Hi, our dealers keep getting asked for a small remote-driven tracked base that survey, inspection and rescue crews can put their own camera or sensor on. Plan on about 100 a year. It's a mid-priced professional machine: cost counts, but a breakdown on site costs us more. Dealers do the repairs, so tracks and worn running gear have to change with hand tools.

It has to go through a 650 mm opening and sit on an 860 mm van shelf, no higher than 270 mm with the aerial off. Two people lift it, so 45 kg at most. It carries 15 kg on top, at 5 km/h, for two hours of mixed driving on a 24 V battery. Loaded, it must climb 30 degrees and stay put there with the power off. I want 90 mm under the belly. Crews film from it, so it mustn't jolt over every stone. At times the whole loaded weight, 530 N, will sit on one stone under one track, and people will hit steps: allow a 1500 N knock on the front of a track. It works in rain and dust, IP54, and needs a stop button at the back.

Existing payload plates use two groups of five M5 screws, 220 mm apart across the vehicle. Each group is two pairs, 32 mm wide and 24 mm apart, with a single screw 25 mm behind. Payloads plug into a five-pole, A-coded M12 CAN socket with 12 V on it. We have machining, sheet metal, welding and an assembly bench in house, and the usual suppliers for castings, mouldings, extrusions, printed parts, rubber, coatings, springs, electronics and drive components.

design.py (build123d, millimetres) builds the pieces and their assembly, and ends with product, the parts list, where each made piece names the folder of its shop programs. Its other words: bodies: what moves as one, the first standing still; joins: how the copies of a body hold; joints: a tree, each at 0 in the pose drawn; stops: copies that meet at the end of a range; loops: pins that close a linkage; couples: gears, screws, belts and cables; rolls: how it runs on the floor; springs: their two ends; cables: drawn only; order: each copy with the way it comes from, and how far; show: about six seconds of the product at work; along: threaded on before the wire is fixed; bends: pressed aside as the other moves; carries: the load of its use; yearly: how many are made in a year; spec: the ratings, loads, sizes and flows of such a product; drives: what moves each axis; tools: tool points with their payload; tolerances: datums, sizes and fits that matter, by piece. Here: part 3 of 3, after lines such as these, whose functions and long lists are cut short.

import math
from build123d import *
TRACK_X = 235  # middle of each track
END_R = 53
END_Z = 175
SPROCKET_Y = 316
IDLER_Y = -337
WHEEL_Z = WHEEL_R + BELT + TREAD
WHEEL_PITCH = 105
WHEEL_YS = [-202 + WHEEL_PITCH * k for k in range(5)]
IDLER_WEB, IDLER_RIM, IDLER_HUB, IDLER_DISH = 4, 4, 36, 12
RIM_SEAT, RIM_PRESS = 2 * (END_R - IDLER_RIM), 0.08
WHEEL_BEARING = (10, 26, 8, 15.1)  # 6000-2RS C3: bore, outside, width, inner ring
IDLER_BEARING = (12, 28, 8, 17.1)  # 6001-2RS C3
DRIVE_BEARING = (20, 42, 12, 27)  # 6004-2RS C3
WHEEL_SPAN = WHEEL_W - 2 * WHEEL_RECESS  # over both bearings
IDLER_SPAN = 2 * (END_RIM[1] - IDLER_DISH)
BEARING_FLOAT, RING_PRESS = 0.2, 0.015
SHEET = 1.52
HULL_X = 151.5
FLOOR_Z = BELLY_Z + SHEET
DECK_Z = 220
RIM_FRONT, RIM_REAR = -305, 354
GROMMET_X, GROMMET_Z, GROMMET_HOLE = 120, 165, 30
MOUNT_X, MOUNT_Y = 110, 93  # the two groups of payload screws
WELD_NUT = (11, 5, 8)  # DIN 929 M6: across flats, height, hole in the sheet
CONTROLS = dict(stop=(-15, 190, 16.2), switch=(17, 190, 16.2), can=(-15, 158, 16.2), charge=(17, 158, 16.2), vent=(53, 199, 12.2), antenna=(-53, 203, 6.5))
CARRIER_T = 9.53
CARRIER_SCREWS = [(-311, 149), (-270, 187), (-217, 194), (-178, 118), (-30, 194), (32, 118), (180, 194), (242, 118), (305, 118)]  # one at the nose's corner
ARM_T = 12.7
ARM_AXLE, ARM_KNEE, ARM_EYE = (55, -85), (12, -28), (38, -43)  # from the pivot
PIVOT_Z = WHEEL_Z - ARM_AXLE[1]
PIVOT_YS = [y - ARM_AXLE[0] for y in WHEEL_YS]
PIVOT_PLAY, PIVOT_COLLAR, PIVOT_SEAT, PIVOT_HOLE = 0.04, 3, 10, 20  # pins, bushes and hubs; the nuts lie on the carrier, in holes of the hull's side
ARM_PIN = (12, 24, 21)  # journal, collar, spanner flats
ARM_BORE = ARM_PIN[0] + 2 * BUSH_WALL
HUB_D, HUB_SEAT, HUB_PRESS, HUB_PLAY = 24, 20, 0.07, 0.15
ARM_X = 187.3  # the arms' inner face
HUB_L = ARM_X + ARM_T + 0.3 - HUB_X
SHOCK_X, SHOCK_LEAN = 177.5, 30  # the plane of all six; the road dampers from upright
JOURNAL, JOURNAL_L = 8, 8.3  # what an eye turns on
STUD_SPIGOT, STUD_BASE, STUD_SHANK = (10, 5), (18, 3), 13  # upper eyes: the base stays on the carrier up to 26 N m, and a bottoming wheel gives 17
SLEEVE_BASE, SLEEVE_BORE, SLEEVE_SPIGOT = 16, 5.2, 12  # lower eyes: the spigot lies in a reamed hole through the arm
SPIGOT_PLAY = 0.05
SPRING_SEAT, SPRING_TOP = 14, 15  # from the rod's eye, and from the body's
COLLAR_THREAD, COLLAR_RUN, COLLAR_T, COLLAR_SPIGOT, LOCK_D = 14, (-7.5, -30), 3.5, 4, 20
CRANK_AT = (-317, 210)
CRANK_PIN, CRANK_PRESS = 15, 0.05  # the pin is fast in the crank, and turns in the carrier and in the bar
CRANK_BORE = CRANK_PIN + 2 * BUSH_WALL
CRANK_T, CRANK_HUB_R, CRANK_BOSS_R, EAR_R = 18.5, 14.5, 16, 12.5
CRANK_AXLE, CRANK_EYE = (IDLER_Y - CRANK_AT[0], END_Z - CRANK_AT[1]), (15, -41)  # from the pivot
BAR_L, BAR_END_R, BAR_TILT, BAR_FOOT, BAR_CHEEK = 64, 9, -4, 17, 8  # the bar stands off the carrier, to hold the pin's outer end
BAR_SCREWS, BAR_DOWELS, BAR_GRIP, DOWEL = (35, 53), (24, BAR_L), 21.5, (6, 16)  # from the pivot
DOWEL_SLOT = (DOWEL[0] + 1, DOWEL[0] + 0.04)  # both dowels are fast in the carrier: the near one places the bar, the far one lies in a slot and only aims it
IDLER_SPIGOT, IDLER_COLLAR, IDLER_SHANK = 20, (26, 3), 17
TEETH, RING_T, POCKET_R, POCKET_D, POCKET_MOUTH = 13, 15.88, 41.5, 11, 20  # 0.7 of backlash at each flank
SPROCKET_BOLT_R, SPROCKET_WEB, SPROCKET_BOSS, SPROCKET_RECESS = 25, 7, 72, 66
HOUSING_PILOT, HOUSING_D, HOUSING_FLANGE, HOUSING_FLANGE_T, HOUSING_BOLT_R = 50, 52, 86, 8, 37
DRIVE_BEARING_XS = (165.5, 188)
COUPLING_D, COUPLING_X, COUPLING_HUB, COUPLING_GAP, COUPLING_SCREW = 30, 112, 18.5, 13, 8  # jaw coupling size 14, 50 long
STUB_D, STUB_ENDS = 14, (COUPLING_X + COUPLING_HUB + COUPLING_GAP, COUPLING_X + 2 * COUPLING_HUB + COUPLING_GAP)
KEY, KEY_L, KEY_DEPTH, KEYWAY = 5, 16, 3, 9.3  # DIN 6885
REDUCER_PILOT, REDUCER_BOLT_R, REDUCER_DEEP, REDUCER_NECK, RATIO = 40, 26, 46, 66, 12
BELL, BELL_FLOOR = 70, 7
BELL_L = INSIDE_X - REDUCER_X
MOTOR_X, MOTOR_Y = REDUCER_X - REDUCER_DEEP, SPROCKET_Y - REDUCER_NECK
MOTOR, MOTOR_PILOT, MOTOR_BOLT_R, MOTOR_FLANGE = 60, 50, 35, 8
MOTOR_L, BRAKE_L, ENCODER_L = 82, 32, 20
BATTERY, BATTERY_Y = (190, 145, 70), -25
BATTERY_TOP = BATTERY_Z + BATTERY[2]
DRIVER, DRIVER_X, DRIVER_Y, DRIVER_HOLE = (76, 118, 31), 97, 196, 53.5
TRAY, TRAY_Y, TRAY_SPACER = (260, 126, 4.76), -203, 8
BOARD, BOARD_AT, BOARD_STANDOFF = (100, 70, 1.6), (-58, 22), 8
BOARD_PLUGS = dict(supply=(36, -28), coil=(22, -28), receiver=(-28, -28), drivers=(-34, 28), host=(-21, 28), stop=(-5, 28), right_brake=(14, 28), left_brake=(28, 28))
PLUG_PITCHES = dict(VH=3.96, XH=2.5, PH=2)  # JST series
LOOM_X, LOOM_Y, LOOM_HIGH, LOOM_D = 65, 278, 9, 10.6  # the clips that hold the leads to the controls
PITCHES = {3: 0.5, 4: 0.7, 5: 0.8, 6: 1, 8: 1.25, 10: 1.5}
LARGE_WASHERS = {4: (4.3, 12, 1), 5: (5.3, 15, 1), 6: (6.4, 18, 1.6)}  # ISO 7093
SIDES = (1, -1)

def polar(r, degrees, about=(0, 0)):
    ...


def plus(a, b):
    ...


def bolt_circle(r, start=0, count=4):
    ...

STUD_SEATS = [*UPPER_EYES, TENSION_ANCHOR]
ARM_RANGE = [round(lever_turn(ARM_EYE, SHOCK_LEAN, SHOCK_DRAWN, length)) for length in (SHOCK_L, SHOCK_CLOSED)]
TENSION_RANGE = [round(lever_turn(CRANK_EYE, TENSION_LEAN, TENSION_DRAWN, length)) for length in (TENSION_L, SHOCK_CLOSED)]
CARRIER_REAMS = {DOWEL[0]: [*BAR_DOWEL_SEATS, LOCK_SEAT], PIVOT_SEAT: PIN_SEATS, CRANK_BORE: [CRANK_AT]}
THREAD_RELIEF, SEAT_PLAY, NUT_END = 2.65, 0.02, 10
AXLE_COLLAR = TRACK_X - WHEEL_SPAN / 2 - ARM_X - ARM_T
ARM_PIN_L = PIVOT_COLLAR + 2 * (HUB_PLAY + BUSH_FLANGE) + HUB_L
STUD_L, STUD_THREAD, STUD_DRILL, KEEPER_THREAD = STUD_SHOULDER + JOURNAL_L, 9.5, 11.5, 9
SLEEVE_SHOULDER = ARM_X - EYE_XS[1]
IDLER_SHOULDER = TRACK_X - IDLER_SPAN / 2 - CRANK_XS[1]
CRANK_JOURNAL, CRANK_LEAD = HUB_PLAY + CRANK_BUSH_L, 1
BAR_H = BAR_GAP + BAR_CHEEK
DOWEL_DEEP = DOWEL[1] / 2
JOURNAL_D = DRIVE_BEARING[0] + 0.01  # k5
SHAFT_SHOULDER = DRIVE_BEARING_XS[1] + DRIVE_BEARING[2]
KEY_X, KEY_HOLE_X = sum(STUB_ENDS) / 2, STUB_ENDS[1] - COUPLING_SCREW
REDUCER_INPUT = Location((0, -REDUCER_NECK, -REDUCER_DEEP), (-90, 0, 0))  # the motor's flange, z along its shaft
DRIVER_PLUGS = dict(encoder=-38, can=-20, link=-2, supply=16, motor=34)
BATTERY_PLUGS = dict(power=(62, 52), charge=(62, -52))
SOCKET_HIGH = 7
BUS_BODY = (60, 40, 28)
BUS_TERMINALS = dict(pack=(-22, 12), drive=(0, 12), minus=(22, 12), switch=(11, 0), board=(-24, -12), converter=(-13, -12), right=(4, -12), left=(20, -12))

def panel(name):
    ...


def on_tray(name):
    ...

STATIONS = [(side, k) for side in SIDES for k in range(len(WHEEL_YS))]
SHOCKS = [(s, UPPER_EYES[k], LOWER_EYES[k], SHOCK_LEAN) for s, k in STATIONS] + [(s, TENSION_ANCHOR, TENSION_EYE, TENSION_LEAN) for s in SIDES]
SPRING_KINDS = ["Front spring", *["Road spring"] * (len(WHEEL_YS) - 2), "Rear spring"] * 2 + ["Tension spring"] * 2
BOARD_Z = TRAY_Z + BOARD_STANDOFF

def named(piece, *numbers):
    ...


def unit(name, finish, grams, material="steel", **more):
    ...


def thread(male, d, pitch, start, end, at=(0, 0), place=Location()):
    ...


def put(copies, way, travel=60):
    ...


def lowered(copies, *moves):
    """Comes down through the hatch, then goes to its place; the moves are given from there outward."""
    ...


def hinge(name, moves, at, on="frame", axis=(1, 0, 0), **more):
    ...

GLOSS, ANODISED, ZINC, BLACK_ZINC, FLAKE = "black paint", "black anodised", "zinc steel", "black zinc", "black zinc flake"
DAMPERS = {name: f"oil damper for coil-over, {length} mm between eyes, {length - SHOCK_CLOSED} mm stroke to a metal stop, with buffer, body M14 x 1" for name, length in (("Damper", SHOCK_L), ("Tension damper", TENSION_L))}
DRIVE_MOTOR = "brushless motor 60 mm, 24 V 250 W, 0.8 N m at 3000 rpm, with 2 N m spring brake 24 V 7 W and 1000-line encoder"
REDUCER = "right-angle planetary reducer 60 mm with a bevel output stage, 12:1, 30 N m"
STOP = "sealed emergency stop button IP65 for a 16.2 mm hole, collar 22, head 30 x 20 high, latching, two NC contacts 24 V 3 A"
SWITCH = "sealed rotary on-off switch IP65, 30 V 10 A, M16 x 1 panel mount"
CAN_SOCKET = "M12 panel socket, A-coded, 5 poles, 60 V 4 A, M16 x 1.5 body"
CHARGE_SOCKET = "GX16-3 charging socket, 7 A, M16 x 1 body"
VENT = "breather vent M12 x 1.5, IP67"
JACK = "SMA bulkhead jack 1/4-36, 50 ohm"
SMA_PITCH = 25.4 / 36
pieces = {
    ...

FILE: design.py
    **{f"{name} washer": unit(f"large or penny washer ISO7093 M{d}, {LARGE_WASHERS[d][1]} x {LARGE_WASHERS[d][2]}, zinc steel", BLACK_ZINC, grams) for name, d, grams in (("Keeper", 4, 0.8), ("Eye", 5, 1.2), ("Pivot", 6, 2.8))},
    "Pivot bush": unit("flanged plain bush 12 x 14 x 12, flange 20, plastic", "dark grey plastic", 0.9, "acetal (POM)"),
    "Crank bush": unit("flanged composite bush 15 x 17 x 9, flange 23", "tin-plated steel", 4.8),
    "Track cord": unit("endless rubberised aramid cord ply, 1746 x 88 x 1, with rubber feet, 150 N/mm at 1 % stretch", "black rubber", 190, "aramid", flexible=True),
    "Coupling hub": unit("jaw coupling hub size 14, steel, 30 x 18.5, bore 14 H7 with keyway", "steel", 88, threads=[thread(False, 5, PITCHES[5], COUPLING_D / 2, KEYWAY, place=Location((0, 0, COUPLING_SCREW), (0, 90, 0)))]),
    "Coupling spider": unit("jaw coupling spider size 14, 64 Shore D, 16 N m, 32 N m peak", "green plastic", 5, "TPU"),
    "Side weld nut": unit("hexagon weld nut DIN 929 M6, plain steel", GLOSS, 3.2, threads=[thread(False, 6, PITCHES[6], -0.7, WELD_NUT[1])]),
    "Payload seal": unit("bonded seal M5, 5.7 x 9 x 1, nitrile", BLACK_ZINC, 0.25),
    "Housing seal": unit("bonded seal M6, 6.7 x 11 x 1, nitrile, 400 bar", BLACK_ZINC, 0.35),
    "Cable clip": unit("self-adhesive cable clip for a 10 mm bundle, base 20 x 20", "black plastic", 1.5, "PA6"),
    "Socket cap": unit("push-on sealing cap for a 16 mm socket", "black rubber", 1, "rubber EPDM"),
    "Flange nut": unit("serrated flange nut M8, class 8, zinc plated, DIN 6923", BLACK_ZINC, 7.9, threads=[thread(False, 8, PITCHES[8], 0, 8)]),
    "Eye nut": unit("all-metal flange locknut M5, class 8, zinc flake, DIN 6927", FLAKE, 2, threads=[thread(False, 5, PITCHES[5], 0, 6.2)]),
    "Stud nut": unit("serrated flange nut M4, class 8, zinc plated", ZINC, 1.5, threads=[thread(False, 4, PITCHES[4], 0, 4.6)]),
    "Circlip": unit("shaft circlip DIN 471 20 x 1.2, groove 19 x 1.3", BLACK_ZINC, 1.3, "spring steel", flexible=True),
    "Shaft key": unit("parallel key DIN6885 A 5 x 5 x 16, steel C45", "steel", 2.9),
    "Shaft seal": unit("rotary shaft seal 25 x 42 x 7, type AS, nbr", "black rubber", 10, "rubber NBR"),
    "Grommet": unit("rubber grommet for a 30 mm hole, 30 x 24, 1.5 mm panel", "black rubber", 3, "rubber", flexible=True),
    "Tray spacer": unit("aluminium distance sleeve 10 x 6 x 8", "aluminium", 1, "aluminium"),
    "Standoff": unit("brass board pillar M3, 8 mm high, with a 6 mm stud", "brass", 1.7, "brass", threads=[thread(True, 3, PITCHES[3], -0.75, -6), thread(False, 3, PITCHES[3], BOARD_STANDOFF, 2)]),
    **{f"{name} body": unit(damper, ANODISED, 24, "aluminium", threads=[thread(True, COLLAR_THREAD, 1, *COLLAR_RUN)]) for name, damper in DAMPERS.items()},
    **{f"{name} rod": unit(damper, BLACK_ZINC, 30) for name, damper in DAMPERS.items()},
    **{f"{name} buffer": unit(damper, "black rubber", 1, "TPU") for name, damper in DAMPERS.items()},
    "Reducer": unit(REDUCER, "aluminium", 1050, "aluminium", threads=[*[thread(False, 5, PITCHES[5], 0, -12, p) for p in bolt_circle(REDUCER_BOLT_R)], *[thread(False, 5, PITCHES[5], 0, 12, p, Location(REDUCER_INPUT)) for p in bolt_circle(MOTOR_BOLT_R, 45)]]),
    "Reducer output": unit(REDUCER, "steel", 180),
    "Reducer input": unit(REDUCER, "steel", 100),
    "Drive motor": unit(DRIVE_MOTOR, GLOSS, 750),
    "Motor rotor": unit(DRIVE_MOTOR, "steel", 400),
    "Motor brake": unit(DRIVE_MOTOR, BLACK_ZINC, 350),
    "Motor encoder": unit(DRIVE_MOTOR, "black plastic", 60, "PA6"),
    "Motor driver": unit("brushless servo driver 24 V, 15 A, 30 A peak, CAN, Hall and encoder inputs", ANODISED, 260, "aluminium"),
    "Battery": unit("Li-ion battery pack 24 V 20 Ah (7S), with 80 A protection board (120 A for 10 s), thermistor, XT90 socket and a charge port fused at 7.5 A", "blue plastic", 3300, "PVC"),
    "Brake chopper": unit("brake chopper for a 24 V bus, with its resistor: clamps at 31 V, 150 W, 700 W peak", ANODISED, 240, "aluminium"),
    "Radio receiver": unit("2.4 GHz receiver 5 V 0.3 W, S.BUS output, with failsafe", "black plastic", 18, "ABS"),
    "Converter": unit("DC-DC converter 24 V to 12 V, 3 A, fused", "aluminium", 70, "aluminium"),
    "Bus block": unit("covered split-bus fuse block 32 V 100 A with a minus bus, blade fuses 3 A, 5 A, 7.5 A and 2 x 25 A", "black plastic", 110, "PA6"),
    "Contactor": unit("contactor 48 V 100 A with precharge, coil 24 V 4 W", "black plastic", 190, "PA6"),
    "Fuse holder": unit("MIDI fuse 50 A 58 V in its holder", "black plastic", 35, "PA6"),
    "Emergency stop body": unit(STOP, "yellow plastic", 5, "PA6", threads=[thread(True, 16, 1, 0, -9.5)]),
    "Emergency stop head": unit(STOP, "red plastic", 6, "PA6"),
    "Emergency stop nut": unit(STOP, "black plastic", 1.5, "PA6", threads=[thread(False, 16, 1, -SHEET, -SHEET - 4)]),
    "Emergency stop contacts": unit(STOP, "dark grey plastic", 5, "PA6"),
    "Main switch": unit(SWITCH, "black plastic", 16, "PA6", threads=[thread(True, 16, 1, 6, -SHEET)]),
    "Main switch knob": unit(SWITCH, "red plastic", 3, "PA6"),
    "Main switch nut": unit(SWITCH, "black plastic", 1, "PA6", threads=[thread(False, 16, 1, 3, 0)]),
    "CAN socket": unit(CAN_SOCKET, "nickel", 18, "brass", threads=[thread(True, 16, 1.5, 8.5, -SHEET)]),
    "CAN socket nut": unit(CAN_SOCKET, "nickel", 3, "brass", threads=[thread(False, 16, 1.5, 3, 0)]),
    "Charge socket": unit(CHARGE_SOCKET, "nickel", 12, "zinc", threads=[thread(True, 16, 1, 10, -SHEET)]),
    "Charge socket nut": unit(CHARGE_SOCKET, "nickel", 1.5, "zinc", threads=[thread(False, 16, 1, 2, 0)]),
    "Breather vent": unit(VENT, "black plastic", 2.5, "PA6", threads=[thread(True, 12, 1.5, 0, -10)]),
    "Vent nut": unit(VENT, "black plastic", 0.4, "PA6", threads=[thread(False, 12, 1.5, -SHEET, -SHEET - 3)]),
    "Antenna jack": unit(JACK, "brass", 4, "brass", threads=[thread(True, 6.35, SMA_PITCH, 9, -SHEET)]),
    "Antenna nut": unit(JACK, "brass", 0.4, "brass", threads=[thread(False, 6.35, SMA_PITCH, 2, 0)]),
    **{f"{name} seal": unit(sold_with, "black rubber", 0.2, "rubber NBR") for name, sold_with in (
        ("Emergency stop", STOP), ("Main switch", SWITCH), ("CAN socket", CAN_SOCKET), ("Charge socket", CHARGE_SOCKET), ("Vent", VENT), ("Antenna", JACK))},
    "Antenna": unit("whip antenna 2.4 GHz, 3 dBi, with a detented knuckle, SMA plug", "black plastic", 9, "TPE", threads=[thread(False, 6.35, SMA_PITCH, 3, 9.5)]),
}

HANDS = {1: "left", -1: "right"}
TOP, BELOW, AFT, FORE = (0, 0, 1), (0, 0, -1), (0, 1, 0), (0, -1, 0)
bodies, joints, loops, stops, couples, springs, bends, drives = {"frame": []}, [], [], [], [], [], [], []
joins = [[piece, "Hull wrap-1", "weld"] for piece in ("Left hull side-1", "Right hull side-1", *named("Cross rib", 1, 2))]
joins += [[rib, side, "weld"] for rib in named("Cross rib", 1, 2) for side in ("Left hull side-1", "Right hull side-1")]
joins += [[pad, "Cross rib-2", "weld"] for pad in named("Payload pad", 1, 2)]
joins += [[stringer, piece, "weld"] for stringer in named("Belly stringer", 1, 2) for piece in ("Hull wrap-1", *named("Cross rib", 1, 2))]  # stitched
STUDS = named("Floor stud", *range(1, 11)) + named("Tray stud", 1, 2, 3, 4)
SIDE_NUMBERS = {side: range(k * len(CARRIER_SCREWS) + 1, (k + 1) * len(CARRIER_SCREWS) + 1) for k, side in enumerate(SIDES)}
SIDE_NUTS = {f"{hand.capitalize()} hull side-1": named("Side weld nut", *SIDE_NUMBERS[side]) for side, hand in HANDS.items()}
joins += [[piece, "Hull wrap-1", "weld"] for piece in STUDS] + [[nut, side, "weld"] for side, nuts in SIDE_NUTS.items() for nut in nuts]  # stud and projection welds
joins += [[f"Grommet-{n}", f"Cross rib-{(n + 1) // 2}", "snap"] for n in (1, 2, 3, 4)]
joins += [[piece, "Hull wrap-1", "glue"] for piece in ("Deck gasket-1", *named("Cable clip", 1, 2))]
joins += [[f"Battery pad-{n}", seat, "glue"] for n, seat in enumerate((*named("Belly stringer", 1, 2), "Battery strap-1"), 1)]
joins += [["Deck gasket-1", side, "glue"] for side in ("Left hull side-1", "Right hull side-1")]
joins += [[doubler, "Deck-1", "glue"] for doubler in named("Deck doubler", 1, 2)]
joins += [["Carrier-1", "Left hull side-1", "glue"], ["Carrier-2", "Right hull side-1", "glue"]]  # screwed, and bedded in a sealant that shuts the holes behind them
joins += [[f"Pivot pin-{n}", f"Carrier-{SIDES.index(side) + 1}", "glue"] for n, (side, _) in enumerate(STATIONS, 1)]  # retaining compound seals each pin's seat
joins += [[f"Bearing housing-{i}", f"Carrier-{i}", "glue"] for i in (1, 2)]  # screwed metal to metal, with anaerobic flange sealant
joins += [[f"Track-{i}", f"Track cord-{i}", "overmould"] for i in (1, 2)]
joins += [["Socket cap-1", "CAN socket-1", "press"], ["Socket cap-2", "Charge socket-1", "press"]]
order = [
    {"put": ["Hull wrap-1"]}, put(STUDS + named("Belly stringer", 1, 2), TOP, 130), put(named("Cross rib", 1, 2), TOP, 130),
    *[step for s, (side, nuts) in zip(SIDES, SIDE_NUTS.items()) for step in ({"group": f"{HANDS[s]} wall", "steps": [{"put": [side]}, put(nuts, (-s, 0, 0), 10)]}, put(f"@{HANDS[s]} wall", (s, 0, 0)))],
    put(named("Payload pad", 1, 2), TOP, 20), put(named("Grommet", 1, 2, 3, 4), AFT, 15),
]


def pair(piece, n):
    return named(piece, 2 * n - 1, 2 * n)


def four(piece, n):
    return named(piece, *range(4 * n - 3, 4 * n + 1))


def rings(kind, n):
    return [f"{kind} bearing inner ring-{n}", f"{kind} bearing outer ring-{n}"]


def wheel_group(name, wheel, kind, n, side, tyres=()):
    joins.extend([piece, wheel, "press"] for piece in (*pair(f"{kind} bearing outer ring", n), *tyres))
    return {"group": name, "steps": [{"put": [wheel]}, *[put(tyre, (way * side, 0, 0), 30) for tyre, way in zip(tyres, (-1, 1))],
                                     put(rings(kind, 2 * n - 1), (-side, 0, 0), 30), put(f"{kind} spacer-{n}", (side, 0, 0), 70), put(rings(kind, 2 * n), (side, 0, 0), 30)]}


def damper(n, part):
    return f"Damper {part}-{n}" if n <= len(STATIONS) else f"Tension damper {part}-{n - len(STATIONS)}"

def shock_group(n, moved, travel):
    """Enters damper n between the frame and the body that it holds, with its stop at each end, and gives the steps that build it."""
    side, upper, lower, lean = SHOCKS[n - 1]
    spring = f"{SPRING_KINDS[n - 1]}-{SPRING_KINDS[:n].count(SPRING_KINDS[n - 1])}"
    x, up, collars = side * SHOCK_X, (0, *polar(1, 90 - lean)), [f"Preload collar-{n}", f"Lock collar-{n}"]
    case, rod = f"damper {n}", f"rod {n}"
    bodies[case], bodies[rod] = [damper(n, "body"), *collars], [damper(n, "rod"), damper(n, "buffer"), spring]
    joints.append(hinge(case, case, (x, *upper)))
    joints.append(dict(name=rod, type="slide", on=case, moves=rod, at=[x, *lower], axis=list(up)))
    loops.append(dict(between=[rod, moved], at=[x, *lower], axis=[1, 0, 0]))
    springs.append({"copy": spring, "from": [rod, [x, *polar(SPRING_SEAT, 90 - lean, lower)]], "to": [case, [x, *polar(-SPRING_TOP, 90 - lean, upper)]]})
    stops.extend(dict(joint=moved, at=end, between=[damper(n, "rod"), damper(n, "body")]) for end in travel)
    bends.append([damper(n, "buffer"), damper(n, "body")])
    return {"group": f"shock {n}", "steps": [{"put": [damper(n, part) for part in ("body", "rod", "buffer")]}, put(spring, up, 120), *[put(collar, up, 35) for collar in collars]]}


for i, side in enumerate(SIDES, 1):  # carriers, suspension and tensioners
    hand, out, inside, track = HANDS[side], (side, 0, 0), (-side, 0, 0), f"Track-{i}"
    stations, last = [n for n, (s, _) in enumerate(STATIONS, 1) if s == side], len(STATIONS) + i
    order += [{"group": f"{hand} carrier", "steps": [  # pins, dowels and studs are made fast on the bench
        {"put": [f"Carrier-{i}"]}, put([*named("Pivot pin", *stations), *named("Eye stud", *stations, last), f"Crank bush-{i}", *pair("Bar dowel", i)], out, 30),
        put(named("Flange nut", *stations) + named("Stud screw, thread lock", *stations, last), inside, 20)]},
        put(f"@{hand} carrier", out), put(named("Carrier screw, thread lock", *SIDE_NUMBERS[side]), out, 25)]
    for k, n in enumerate(stations):
        arm, wheel = f"{hand} arm {k + 1}", f"{hand} wheel {k + 1}"
        bushes, nut = named("Pivot bush", n, n + len(STATIONS)), f"Flange nut-{n + len(STATIONS)}"
        bodies[arm] = [*[f"{piece}-{n}" for piece in ("Trailing arm", "Arm hub", "Road axle", "Wheel washer", "Wheel nut", "Wheel spacer", "Eye sleeve", "Eye washer", "Eye screw", "Eye nut")], *bushes, nut, *pair("Wheel bearing inner ring", n)]
        bodies[wheel] = [f"Road wheel-{n}", *pair("Wheel bearing outer ring", n)]
        joints += [hinge(arm, arm, (side * ARM_X, PIVOT_YS[k], PIVOT_Z), range=ARM_RANGE, holds_by="load"), hinge(wheel, wheel, (side * TRACK_X, WHEEL_YS[k], WHEEL_Z), on=arm)]  # weight and belt hold the arm against its spring
        joins += [[piece, f"Arm hub-{n}", "press"] for piece in (f"Trailing arm-{n}", *bushes)]
        couples.append(dict(follows=wheel, drive=f"{hand} track", between=[f"Road wheel-{n}", f"Sprocket disc-{2 * i}"], belt=track))
        order += [wheel_group(wheel, f"Road wheel-{n}", "Wheel", n, side), shock_group(n, arm, ARM_RANGE), {"group": arm, "steps": [
            {"put": [f"Trailing arm-{n}"]}, put(f"Arm hub-{n}", inside, 30), put(bushes[0], inside, 15), put(bushes[1], out, 15), put(f"Road axle-{n}", out, 30), put(nut, inside, 15),
            put(f"Eye sleeve-{n}", inside, 20), put(f"@shock {n}", inside, 30), put(f"Eye washer-{n}", inside, 10), put(f"Eye screw-{n}", inside, 40), put(f"Eye nut-{n}", out, 10),
            put(f"@{wheel}", out, 80), put(f"Wheel washer-{n}", out, 25), put(f"Wheel nut-{n}", out, 25)]},
            put(f"@{arm}", out, 130), put([f"Pivot washer-{n}", f"Keeper washer-{n}"], out, 10), put([f"Pivot screw, thread lock-{n}", f"Keeper screw, thread lock-{n}"], out, 20)]
    n, tensioner, idler = last, f"{hand} tensioner", f"{hand} idler"
    crank, bar, bush = f"{hand.capitalize()} idler crank-1", f"Crank bar-{i}", f"Crank bush-{i + 2}"
    bodies[tensioner] = [crank, f"Eye washer-{n}", *[f"{piece}-{i}" for piece in ("Crank pin", "Idler axle", "Short eye sleeve", "Crank screw, thread lock", "Idler spacer", "Idler washer", "Idler nut")], *pair("Idler bearing inner ring", i)]
    bodies[idler] = [f"Idler-{i}", *pair("Idler rim", i), *pair("Idler bearing outer ring", i)]
    joints += [hinge(tensioner, tensioner, (side * SHOCK_X, *CRANK_AT), range=TENSION_RANGE, holds_by="load"), hinge(idler, idler, (side * TRACK_X, IDLER_Y, END_Z), on=tensioner)]  # the belt holds the crank against its spring
    joins += [[f"Crank pin-{i}", crank, "press"], [f"Idler axle-{i}", crank, "press"], [bush, bar, "press"], *[[piece, f"Carrier-{i}", "press"] for piece in (f"Crank bush-{i}", *pair("Bar dowel", i))]]
    for rim, sprocket in zip(pair("Idler rim", i), (f"Sprocket ring-{i}", f"Sprocket disc-{2 * i}")):
        couples.append(dict(follows=idler, drive=f"{hand} track", between=[rim, sprocket], belt=track))
    order += [shock_group(n, tensioner, TENSION_RANGE), wheel_group(idler, f"Idler-{i}", "Idler", i, side, pair("Idler rim", i)),
        {"group": tensioner, "steps": [{"put": [crank]}, put([f"Crank pin-{i}", f"Idler axle-{i}", f"Short eye sleeve-{i}"], out, 35)]}, put(f"@{tensioner}", out),
        {"group": f"{hand} bar", "steps": [{"put": [bar]}, put(bush, inside, 35)]}, put(f"@{hand} bar", out), put(pair("Bar screw, thread lock", i), out, 40),
        put(f"@shock {n}", out), put([f"Keeper washer-{n}", f"Eye washer-{n}"], out, 10), put([f"Keeper screw, thread lock-{n}", f"Crank screw, thread lock-{i}"], out, 30),
        put(f"@{idler}", out, 100), put(f"Idler washer-{i}", out, 30), put(f"Idler nut-{i}", out, 30)]

order += [put([*pair("Motor driver", 1), "Brake chopper-1", *pair("Cable clip", 1)], TOP, 130), put(named("Stud nut", *range(5, 11)), TOP, 15)]
order += [put(["Antenna jack-1", "Antenna seal-1"], FORE, 30), put(["Antenna nut-1", "Breather vent-1", "Vent seal-1"], AFT, 20), put("Vent nut-1", FORE, 20)]  # these lie behind the reducers
bodies["stop head"], bodies["switch knob"] = ["Emergency stop head-1"], ["Main switch knob-1"]
joints += [dict(name="stop button", type="slide", on="frame", moves="stop head", at=list(panel("stop").position), axis=list(FORE), range=[0, 4], holds_by=["Emergency stop head-1", "Emergency stop body-1"]),
           hinge("main switch", "switch knob", panel("switch").position, axis=AFT, range=[0, 90], holds_by=["Main switch knob-1", "Main switch-1"])]

for i, side in enumerate(SIDES, 1):  # track drives
    hand, out, inside = HANDS[side], (side, 0, 0), (-side, 0, 0)
    axis, rotor, motor = f"{hand} track", f"{hand} rotor", [f"{piece}-{i}" for piece in ("Drive motor", "Motor rotor", "Motor brake", "Motor encoder")]
    bodies[f"{hand} sprocket"] = [f"{piece}-{i}" for piece in ("Drive shaft", "Sprocket ring", "Shaft key", "Circlip", "Coupling spider", "Reducer output")] + four("Sprocket screw, thread lock", i)
    bodies[f"{hand} sprocket"] += [copy for piece in ("Sprocket disc", "Drive bearing inner ring", "Coupling hub", "Coupling screw, thread lock") for copy in pair(piece, i)]
    bodies[rotor] = [f"Motor rotor-{i}", f"Reducer input-{i}"]
    joints += [hinge(axis, f"{hand} sprocket", (side * TRACK_X, SPROCKET_Y, END_Z)), hinge(rotor, rotor, (side * MOTOR_X, MOTOR_Y, END_Z), axis=(0, side, 0))]
    couples.append(dict(follows=rotor, drive=axis, ratio=RATIO, between=[f"Reducer input-{i}", f"Reducer output-{i}"], unit=True))
    drives.append(dict(joint=axis, by=motor[:2], rated=8.6, peak=20, speed=1500, brake=True))
    joins += [[piece, f"Bearing housing-{i}", "press"] for piece in (*pair("Drive bearing outer ring", i), f"Shaft seal-{i}")]
    joins += [[ring, f"Drive shaft-{i}", "press"] for ring in pair("Drive bearing inner ring", i)]
    joins.append([f"Circlip-{i}", f"Drive shaft-{i}", "snap"])
    radial = BELOW if side > 0 else TOP
    order += [
        {"group": f"{hand} cartridge", "steps": [
            {"put": [f"Bearing housing-{i}"]}, put(rings("Drive", 2 * i), out, 30), put(f"Shaft seal-{i}", out, 15), put(f"Drive shaft-{i}", out, 90), put(rings("Drive", 2 * i - 1), inside, 45),
            put(f"Circlip-{i}", inside, 30), {"put": [f"Shaft key-{i}"], "path": [[0, 0, 4 * radial[2]], [-30 * side, 0, 0]]}, put(f"Coupling hub-{2 * i}", inside, 30), put(f"Coupling screw, thread lock-{2 * i}", radial, 20)]},
        put(f"@{hand} cartridge", out, 80), put(pair("Housing seal", i + 4), out, 20), put(pair("Flange screw, thread lock", i), out, 80),
        {"group": f"{hand} gearmotor", "steps": [
            {"put": [f"Reducer-{i}", f"Reducer output-{i}", f"Reducer input-{i}"]}, put(f"Coupling hub-{2 * i - 1}", out, 30), put(f"Coupling screw, thread lock-{2 * i - 1}", radial, 12), put(f"Coupling spider-{i}", out, 15),
            put(f"Reducer mount-{i}", out), put(four("Reducer screw, thread lock", i), out), put(motor, FORE, 40), put(four("Motor screw, thread lock", i), FORE, 20)]},
        lowered([f"@{hand} gearmotor"], (-20 * side, 0, 0), (0, -17, 0)),  # it slides onto the housing's pilot and rests there; the sprocket's flange is turned until the jaws meet
        put(four("Housing seal", i), out, 20), put(four("Housing screw, thread lock", i), out, 80), put(f"Sprocket disc-{2 * i - 1}", out),
        {"group": f"{hand} belt", "steps": [{"put": [f"Track cord-{i}"]}, {"put": [f"Track-{i}"], "in_place": "poured"}]},  # in the mould
        {"put": [f"@{hand} belt"], "in_place": "threaded"},  # the endless loop is flexed over the wheels and onto the inner disc while the idler is locked back
        put(f"Sprocket ring-{i}", out), put(f"Sprocket disc-{2 * i}", out), put(four("Sprocket screw, thread lock", i), out),
    ]

TRAY_PIECES = ["Radio receiver-1", "Converter-1", "Bus block-1", "Contactor-1", "Fuse holder-1"]
order += [
    {"group": "electrics", "steps": [{"put": ["Tray-1"]}, put(TRAY_PIECES + four("Standoff", 1), TOP, 20), put(named("Tray screw, nylon patch", *range(1, 11)), TOP, 15), put("Control board-1", TOP, 20), put(four("Board screw, thread lock", 1), TOP, 12)]},
    put(four("Tray spacer", 1) + pair("Battery pad", 1), TOP, 130), put("@electrics", TOP, 130), put(named("Stud nut", *range(11, 15)), TOP, 15), put("Battery-1", TOP, 130),
    {"group": "strap", "steps": [{"put": ["Battery strap-1"]}, put("Battery pad-3", BELOW, 90)]}, put("@strap", TOP, 130), put(four("Stud nut", 1), TOP, 15),
    lowered(["CAN socket-1", "CAN socket seal-1", "Charge socket-1", "Charge socket seal-1"], (0, -40, 0)), lowered(["Main switch-1", "Main switch seal-1", "Main switch knob-1"], (0, -40, 0)),
    put(["Main switch nut-1", "CAN socket nut-1", "Charge socket nut-1"], AFT, 25), put(pair("Socket cap", 1), AFT, 15),
    put(["Emergency stop body-1", "Emergency stop seal-1", "Emergency stop head-1"], AFT, 20), lowered(["Emergency stop nut-1"], (0, -25, 0)), lowered(["Emergency stop contacts-1"], (0, -15, 0)),
    put("Deck gasket-1", TOP, 20), {"group": "lid", "steps": [{"put": ["Deck-1"]}, put(pair("Deck doubler", 1), BELOW, 20)]}, put("@lid", TOP, 40),
    put(named("Payload seal", *range(1, 11)), TOP, 5), put(named("Payload screw, thread lock", *range(1, 11)), TOP, 15),
    *[put(named(piece, *numbers), (side, 0, 0), 12) for side, numbers in zip(SIDES, ((1, 2, 3), (4, 5, 6))) for piece in ("Deck sleeve", "Deck screw, thread lock")], put("Antenna-1", AFT, 15),
]


def cable(d, finish, *corners):
    """A lead from corner to corner, with bends of a good three diameters."""
    points = [Vector(p) for p in corners]
    ways = [(b - a).normalized() for a, b in zip(points, points[1:])]
    marks = [(points[0], ways[0])]
    for corner, before, after in zip(points[1:], ways, ways[1:]):
        reach = max(3.2 * d * math.tan(math.radians(before.get_angle(after)) / 2), 4)
        marks += [(corner - before * reach, before), (corner + after * reach, after)]
    marks.append((points[-1], ways[-1]))
    return {"d": d, "finish": finish, "through": [["frame", [round(v, 1) for v in p], [round(v, 2) for v in way]] for p, way in marks]}


def lane(side, k, *ys):
    """Seven leads lie side by side through the grommets of one wall: six in a ring, and one in the middle."""
    x, z = polar(7.5 if k < 6 else 0, 60 * k, (GROMMET_X, GROMMET_Z))
    return [(side * x, y, z) for y in ys]


def clipped(side, k, *xs):
    """Three leads lie in each clip: rear, front and lower."""
    y, z = polar(2.8, 30 + 120 * k, (LOOM_Y, FLOOR_Z + LOOM_HIGH))
    return [(side * x, y, z) for x in xs]


def up_from(terminal, z):
    return [terminal, (*terminal[:2], z)]


def down_to(terminal, z):
    return up_from(terminal, z)[::-1]


def stud(name, x, z, y=0):
    return tuple((on_tray(name) * Pos(x, y, z)).position)


def bus(name, x=0):
    at = BUS_TERMINALS[name]
    return stud("bus", at[0] + x, BUS_BODY[2] - 3, at[1])


def to_control(side, k, place, name, deep, x=0):
    """From a lane down through a clip under the reducer, and up between the reducers to a terminal so deep in the rear wall."""
    x, z = CONTROLS[name][0] + x, CONTROLS[name][1]
    (out, _, _), (_, y, _) = *lane(1, k, 0), *clipped(side, place, 0)
    return [*lane(side, k, y - 40), *clipped(side, place, out, side * x), (x, y, z), (x, RIM_REAR - deep, z)]


def plug(name):
    return (*plus(plus(BOARD_AT, BOARD_PLUGS[name]), (0, TRAY_Y)), BOARD_Z + BOARD[2])


def driver(side, name, y=0):
    return (side * DRIVER_X, DRIVER_Y + DRIVER_PLUGS[name] + y, FLOOR_Z + DRIVER[2] - 3)


def motor_socket(side, back):
    return (side * (MOTOR_X + 10), MOTOR_Y - back, SOCKET_Z)


def battery_lead(name, k, y=0):
    at = (BATTERY_Y + BATTERY_PLUGS[name][1] + y, BATTERY_TOP + SOCKET_HIGH)
    return [(BATTERY_PLUGS[name][0] + 7, *at), (lane(1, k, 0)[0][0], *at)]


RED, BLACK, GREY = "red rubber", "black rubber", "grey rubber"
SOCKET_Z, ENCODER_BACK, PINS_DEEP, PACK_LEAD = END_Z + MOTOR / 2 + 4, MOTOR_L + BRAKE_L + ENCODER_L / 2, SHEET + 13, 6.5
(JACK_X, JACK_Z, _), COAX_Z = CONTROLS["antenna"], END_Z + MOTOR / 2 + 3.5
FUSE_IN, FUSE_OUT, CONTACTOR_IN, CONTACTOR_OUT = stud("fuse", 15, 23), stud("fuse", -15, 23), stud("contactor", 10, 53), stud("contactor", -10, 53)
# Pack rail: battery 24 V, XT90 plug, 50 A fuse, contactor and bus block, all in 10 mm2 (70 A lasting). The drives take 30 A, and 62 A
#   at their peak: the fuse opens before the wire is hot, and the pack's 80 A protection board doesn't trip.
# Control rail: a 7.5 A fuse in the bus block and 2 x 0.75 mm2 to the main switch and back, 3.2 A. Behind the switch a 3 A fuse guards
#   the leads to the control board (0.33 mm2) and a 5 A fuse those to the converter (0.75 mm2). Switched off, the contactor is open.
# Drive rail: contactor, the bus block's second bank, a 25 A fuse and 2 x 2.5 mm2 to each driver, 15 A and 30 A peak. Each driver feeds its motor
#   (3 x 2.5 mm2) and reads its Hall sensors and encoder. The brake chopper on the left driver's DC link holds the rail under 31 V
#   when the pack is full or the contactor is open.
# Coil and brake rails: 24 V from the board through one contact of the stop button each, 0.17 A to the contactor's coil and 0.3 A to each brake.
# 5 V and 3.3 V: made on the board, 0.5 A, for the controller and the receiver. 12 V: converter, 3 A to the CAN socket, for a payload.
# Plugs on the board: supply JST VH 2-way, coil PH 2, receiver PH 3, both brakes XH 2, both CAN leads XH 3, stop button XH 4. Only plugs with the same pin-out are alike.
# Each lead to the rear wall ends in a keyed plug, which is pulled before its control comes out
# CAN runs from the board to the right and on to the left driver, and to the socket; the charge socket goes to the pack's protection board.
cables = [
    cable(PACK_LEAD, RED, *battery_lead("power", 2, -5.5), *lane(1, 2, -20, -128), *down_to(FUSE_IN, 171.5)),
    cable(PACK_LEAD, BLACK, *battery_lead("power", 1, 5.5), *lane(1, 1, -20, -190), *down_to(bus("minus"), 171.5)),
    cable(PACK_LEAD, RED, *up_from(FUSE_OUT, 194), *down_to(plus(CONTACTOR_IN, (3, 1.5, 0)), 194)),
    cable(PACK_LEAD, RED, *up_from(plus(CONTACTOR_IN, (-3, -1.5, 0)), 208), *down_to(bus("pack"), 208)),
    cable(PACK_LEAD, RED, *up_from(CONTACTOR_OUT, 194), *down_to(bus("drive"), 194)),
    cable(5, RED, *up_from(bus("switch"), 161), (GROMMET_X + 7.5, bus("switch")[1], 161), *lane(1, 0, -200), *to_control(1, 0, 1, "switch", 27)),
    cable(4, BLACK, *battery_lead("charge", 3), (107, -50, GROMMET_Z), *lane(1, 3, -10), *to_control(1, 3, 0, "charge", PINS_DEEP, 2)),
    cable(7, BLACK, *up_from(bus("left"), 186), (137, -225, 186), (137, -185, 158.5), *lane(1, 4, -145, 185), *down_to(driver(1, "supply"), 158.5)),
    cable(7, BLACK, *up_from(bus("right"), 200), (-116, -250, 200), *lane(-1, 4, -175, 185), *down_to(driver(-1, "supply"), 158.5)),
    cable(7, BLACK, *up_from(driver(1, "link"), 210), *down_to(driver(0, "link"), 210)),
    *[cable(2.4, colour, *up_from(bus("board", x), z), *down_to(plus(plug("supply"), (math.copysign(PLUG_PITCHES["VH"] / 2, x), 0, 0)), z)) for colour, x, z in ((RED, -1.25, 168), (BLACK, 1.25, 165))],
    *[cable(2.4, colour, *up_from(bus("converter", x), z), *down_to(stud("converter", 23, 20, y), z)) for colour, x, y, z in ((RED, 1.25, 6, 159), (BLACK, -1.25, -6, 156))],
    cable(3, GREY, *up_from(plug("coil"), 145), (-10, -181, 145), stud("contactor", 0, 26.5, 20)),
    cable(3, GREY, *up_from(plug("receiver"), 150), *down_to(stud("receiver", 12, 18), 150)),
    cable(2.8, BLACK, *up_from(stud("receiver", -12, 18), 171.5), *lane(-1, 2, -150, 225), (-105, 255, COAX_Z), (JACK_X, 285, COAX_Z), (JACK_X, 323, COAX_Z), (JACK_X, 334, JACK_Z), (JACK_X, RIM_REAR - SHEET - 12, JACK_Z)),
    cable(4, GREY, *up_from(stud("converter", -23, 20), 176), (-128, -262, 176), *lane(-1, 1, -150), *to_control(-1, 1, 0, "can", PINS_DEEP, -2)),
    cable(4, GREY, *up_from(plug("host"), 146), (-124, -142, 146), *lane(-1, 5, -118), *to_control(-1, 5, 1, "can", PINS_DEEP, 2)),
    cable(4, GREY, *up_from(plug("drivers"), GROMMET_Z), *lane(-1, 3, -135, 140), *down_to(driver(-1, "can", -3), GROMMET_Z)),
    cable(4, GREY, *up_from(driver(-1, "can", 3), 211), *down_to(driver(1, "can", 3), 211)),
    cable(4, GREY, *up_from(plug("stop"), 182), (-128, -152, 182), *lane(-1, 0, -120), *to_control(-1, 0, 2, "stop", 33, 6)),
    *[cable(4, GREY, *up_from(plug(f"{HANDS[s]}_brake"), 200), (s * GROMMET_X, -150, 200), *lane(s, 6, -135, 105), (s * 112, MOTOR_Y - MOTOR_L - BRAKE_L / 2, SOCKET_Z), motor_socket(s, MOTOR_L + BRAKE_L / 2)) for s in SIDES],
    *[cable(7, "orange rubber", motor_socket(s, 40), *down_to(driver(s, "motor"), SOCKET_Z)) for s in SIDES],
    *[cable(5, GREY, motor_socket(s, ENCODER_BACK), (s * DRIVER_X, MOTOR_Y - ENCODER_BACK, SOCKET_Z), *down_to(driver(s, "encoder"), 155)) for s in SIDES],
]


def driven(distance, lifted=0):
    move = {"roll": distance}
    for hand in HANDS.values():
        move[f"{hand} track"] = round(math.degrees(distance / END_R))
        move[f"{hand} tensioner"] = -4 if lifted in (1, len(WHEEL_YS)) else 0
        move.update({f"{hand} arm {k}": 24 if k == lifted else 0 for k in range(1, len(WHEEL_YS) + 1)})
    return move


def fit(size, d, z, at=(0, 0), way=0):
    """A round face that is held closer than the general tolerance."""
    return {"at": [round(v, 3) for v in (*polar(d / 2, way, at), z)], "size": size, "ra": 0.8 if int(size[-1]) < 7 else 1.6}


def drawing(*features):
    return {"general": "ISO 2768-mK", "features": list(features)}


product = {
    "name": "Small tracked unmanned ground vehicle (survey robot)",
    "yearly": 100,
    "pieces": pieces,
    "bodies": bodies,
    "joins": joins,
    "joints": joints,
    "loops": loops,
    "stops": stops,
    "couples": couples,
    "springs": springs,
    "bends": bends,
    "drives": drives,
    "tools": [{"on": "Deck-1", "at": [0, MOUNT_Y, DECK_Z], "payload_kg": 15}],
    "carries": [{"on": ["Deck-1"], "newtons": 150}],
    "cables": cables,
    "rolls": {"along": list(FORE), "wheels": [[f"{HANDS[side]} wheel {k + 1}", f"Road wheel-{n}"] for n, (side, k) in enumerate(STATIONS, 1) if WHEEL_YS[k] in (WHEEL_YS[0], WHEEL_YS[-1])]},
    "order": order,
    "show": [
        {"move": driven(400), "seconds": 1.5, "steady": True},
        *[{"move": driven(400 + WHEEL_PITCH * k, k), "seconds": 0.4, "steady": True} for k in range(1, len(WHEEL_YS) + 2)],
        {"move": driven(1200), "seconds": 0.8},
        {"move": driven(800), "seconds": 1.5},
    ],
    "tolerances": {
        "Road wheel": drawing(*[fit("JS6", WHEEL_BEARING[1] - RING_PRESS, s * (WHEEL_SPAN - WHEEL_BEARING[2]) / 2) for s in SIDES]),
        "Idler": drawing(*[fit(size, d, s * (IDLER_SPAN - width) / 2) for s in SIDES for size, d, width in (("JS6", IDLER_BEARING[1] - RING_PRESS, IDLER_BEARING[2]), ("js7", RIM_SEAT + RIM_PRESS, IDLER_WEB))]),
        "Idler rim": drawing(fit("JS7", RIM_SEAT, (IDLER_SPAN - IDLER_WEB) / 2)),
        "Bearing housing": drawing(*[fit("JS6", DRIVE_BEARING[1] - RING_PRESS, x + DRIVE_BEARING[2] / 2) for x in DRIVE_BEARING_XS], fit("js7", HOUSING_PILOT - 0.04, HULL_X)),
        "Reducer mount": drawing(fit("H7", REDUCER_PILOT, BELL_FLOOR / 2), fit("H7", HOUSING_PILOT, BELL_L - 6, way=45)),
        "Drive shaft": drawing(fit("js5", JOURNAL_D, SHAFT_SHOULDER - DRIVE_BEARING[2] / 2), fit("js7", STUB_D - 0.02, KEY_X, way=180), fit("js7", DRIVE_BEARING[0] - 0.04, TRACK_X)),
        "Sprocket ring": drawing(fit("H8", DRIVE_BEARING[0], RING_T / 2)),
        "Sprocket disc": drawing(fit("H8", DRIVE_BEARING[0], SPROCKET_WEB / 2)),
        "Road axle": drawing(fit("h6", WHEEL_BEARING[0], AXLE_COLLAR + WHEEL_SPAN / 2), fit("js7", WHEEL_BEARING[0] - SEAT_PLAY, -5)),
        "Idler axle": drawing(fit("h6", IDLER_BEARING[0], IDLER_SHOULDER + IDLER_SPAN / 2), fit("js6", IDLER_SPIGOT + CRANK_PRESS, -CRANK_T / 2)),
        "Arm hub": drawing(fit("js6", HUB_SEAT + HUB_PRESS, HUB_L - ARM_T / 2), fit("H7", ARM_BORE, HUB_L / 2)),
        "Trailing arm": drawing(*[fit("H7", d, ARM_T / 2, at) for d, at in ((HUB_SEAT, (0, 0)), (WHEEL_BEARING[0], ARM_AXLE), (JOURNAL, ARM_EYE))]),
        **{f"{hand.capitalize()} idler crank": drawing(fit("H7", CRANK_PIN, CRANK_T / 2), fit("H7", IDLER_SPIGOT, CRANK_T / 2, (side * CRANK_AXLE[0], CRANK_AXLE[1]))) for side, hand in HANDS.items()},
        "Crank bar": drawing(fit("H7", CRANK_BORE, BAR_H - BAR_CHEEK / 2), dict(fit("H7", DOWEL[0], DOWEL_DEEP / 2, (BAR_DOWELS[0], 0)), position=0.02),
                             *[{"at": [BAR_DOWELS[1], s * DOWEL_SLOT[1] / 2, DOWEL_DEEP / 2], "place": 0.02} for s in SIDES]),
        "Pivot pin": drawing(fit("js7", ARM_PIN[0] - PIVOT_PLAY, ARM_PIN_L / 2), fit("js7", PIVOT_SEAT - SEAT_PLAY, -3)),
        "Crank pin": drawing(fit("js6", CRANK_PIN + CRANK_PRESS, CRANK_T / 2), *[fit("js7", CRANK_PIN - PIVOT_PLAY, z) for z in (-CRANK_JOURNAL / 2, CRANK_T + CRANK_JOURNAL / 2)]),
        "Carrier": drawing(*[fit("H7", d, CARRIER_T / 2, at) for d, places in (*CARRIER_REAMS.items(), (STUD_SPIGOT[0], STUD_SEATS)) for at in places], fit("H8", HOUSING_PILOT, CARRIER_T / 2, (SPROCKET_Y, END_Z))),
        "Eye stud": drawing(fit("h9", JOURNAL, STUD_L - 4), fit("js9", STUD_SPIGOT[0] - SPIGOT_PLAY, -3)),
        "Eye sleeve": drawing(*[fit("js9", JOURNAL - SPIGOT_PLAY, z) for z in (-SLEEVE_SPIGOT / 2, SLEEVE_SHOULDER + JOURNAL_L / 2)]),
        "Short eye sleeve": drawing(fit("js9", JOURNAL - SPIGOT_PLAY, JOURNAL_L / 2)),
    },
    "spec": {
        "grams": 35000,
        "volts": 24, "watts": 200, "ip": 54, "run_hours": 2,  # the mean draw on mixed ground; both motors at their rating take 620 W
        "loads": [{"on": "Road wheel-3", "newtons": 530, "way": list(TOP)}, {"on": "Idler-1", "newtons": 1500, "way": list(AFT)}],  # the laden robot on one wheel; a knock against a step
    },
}
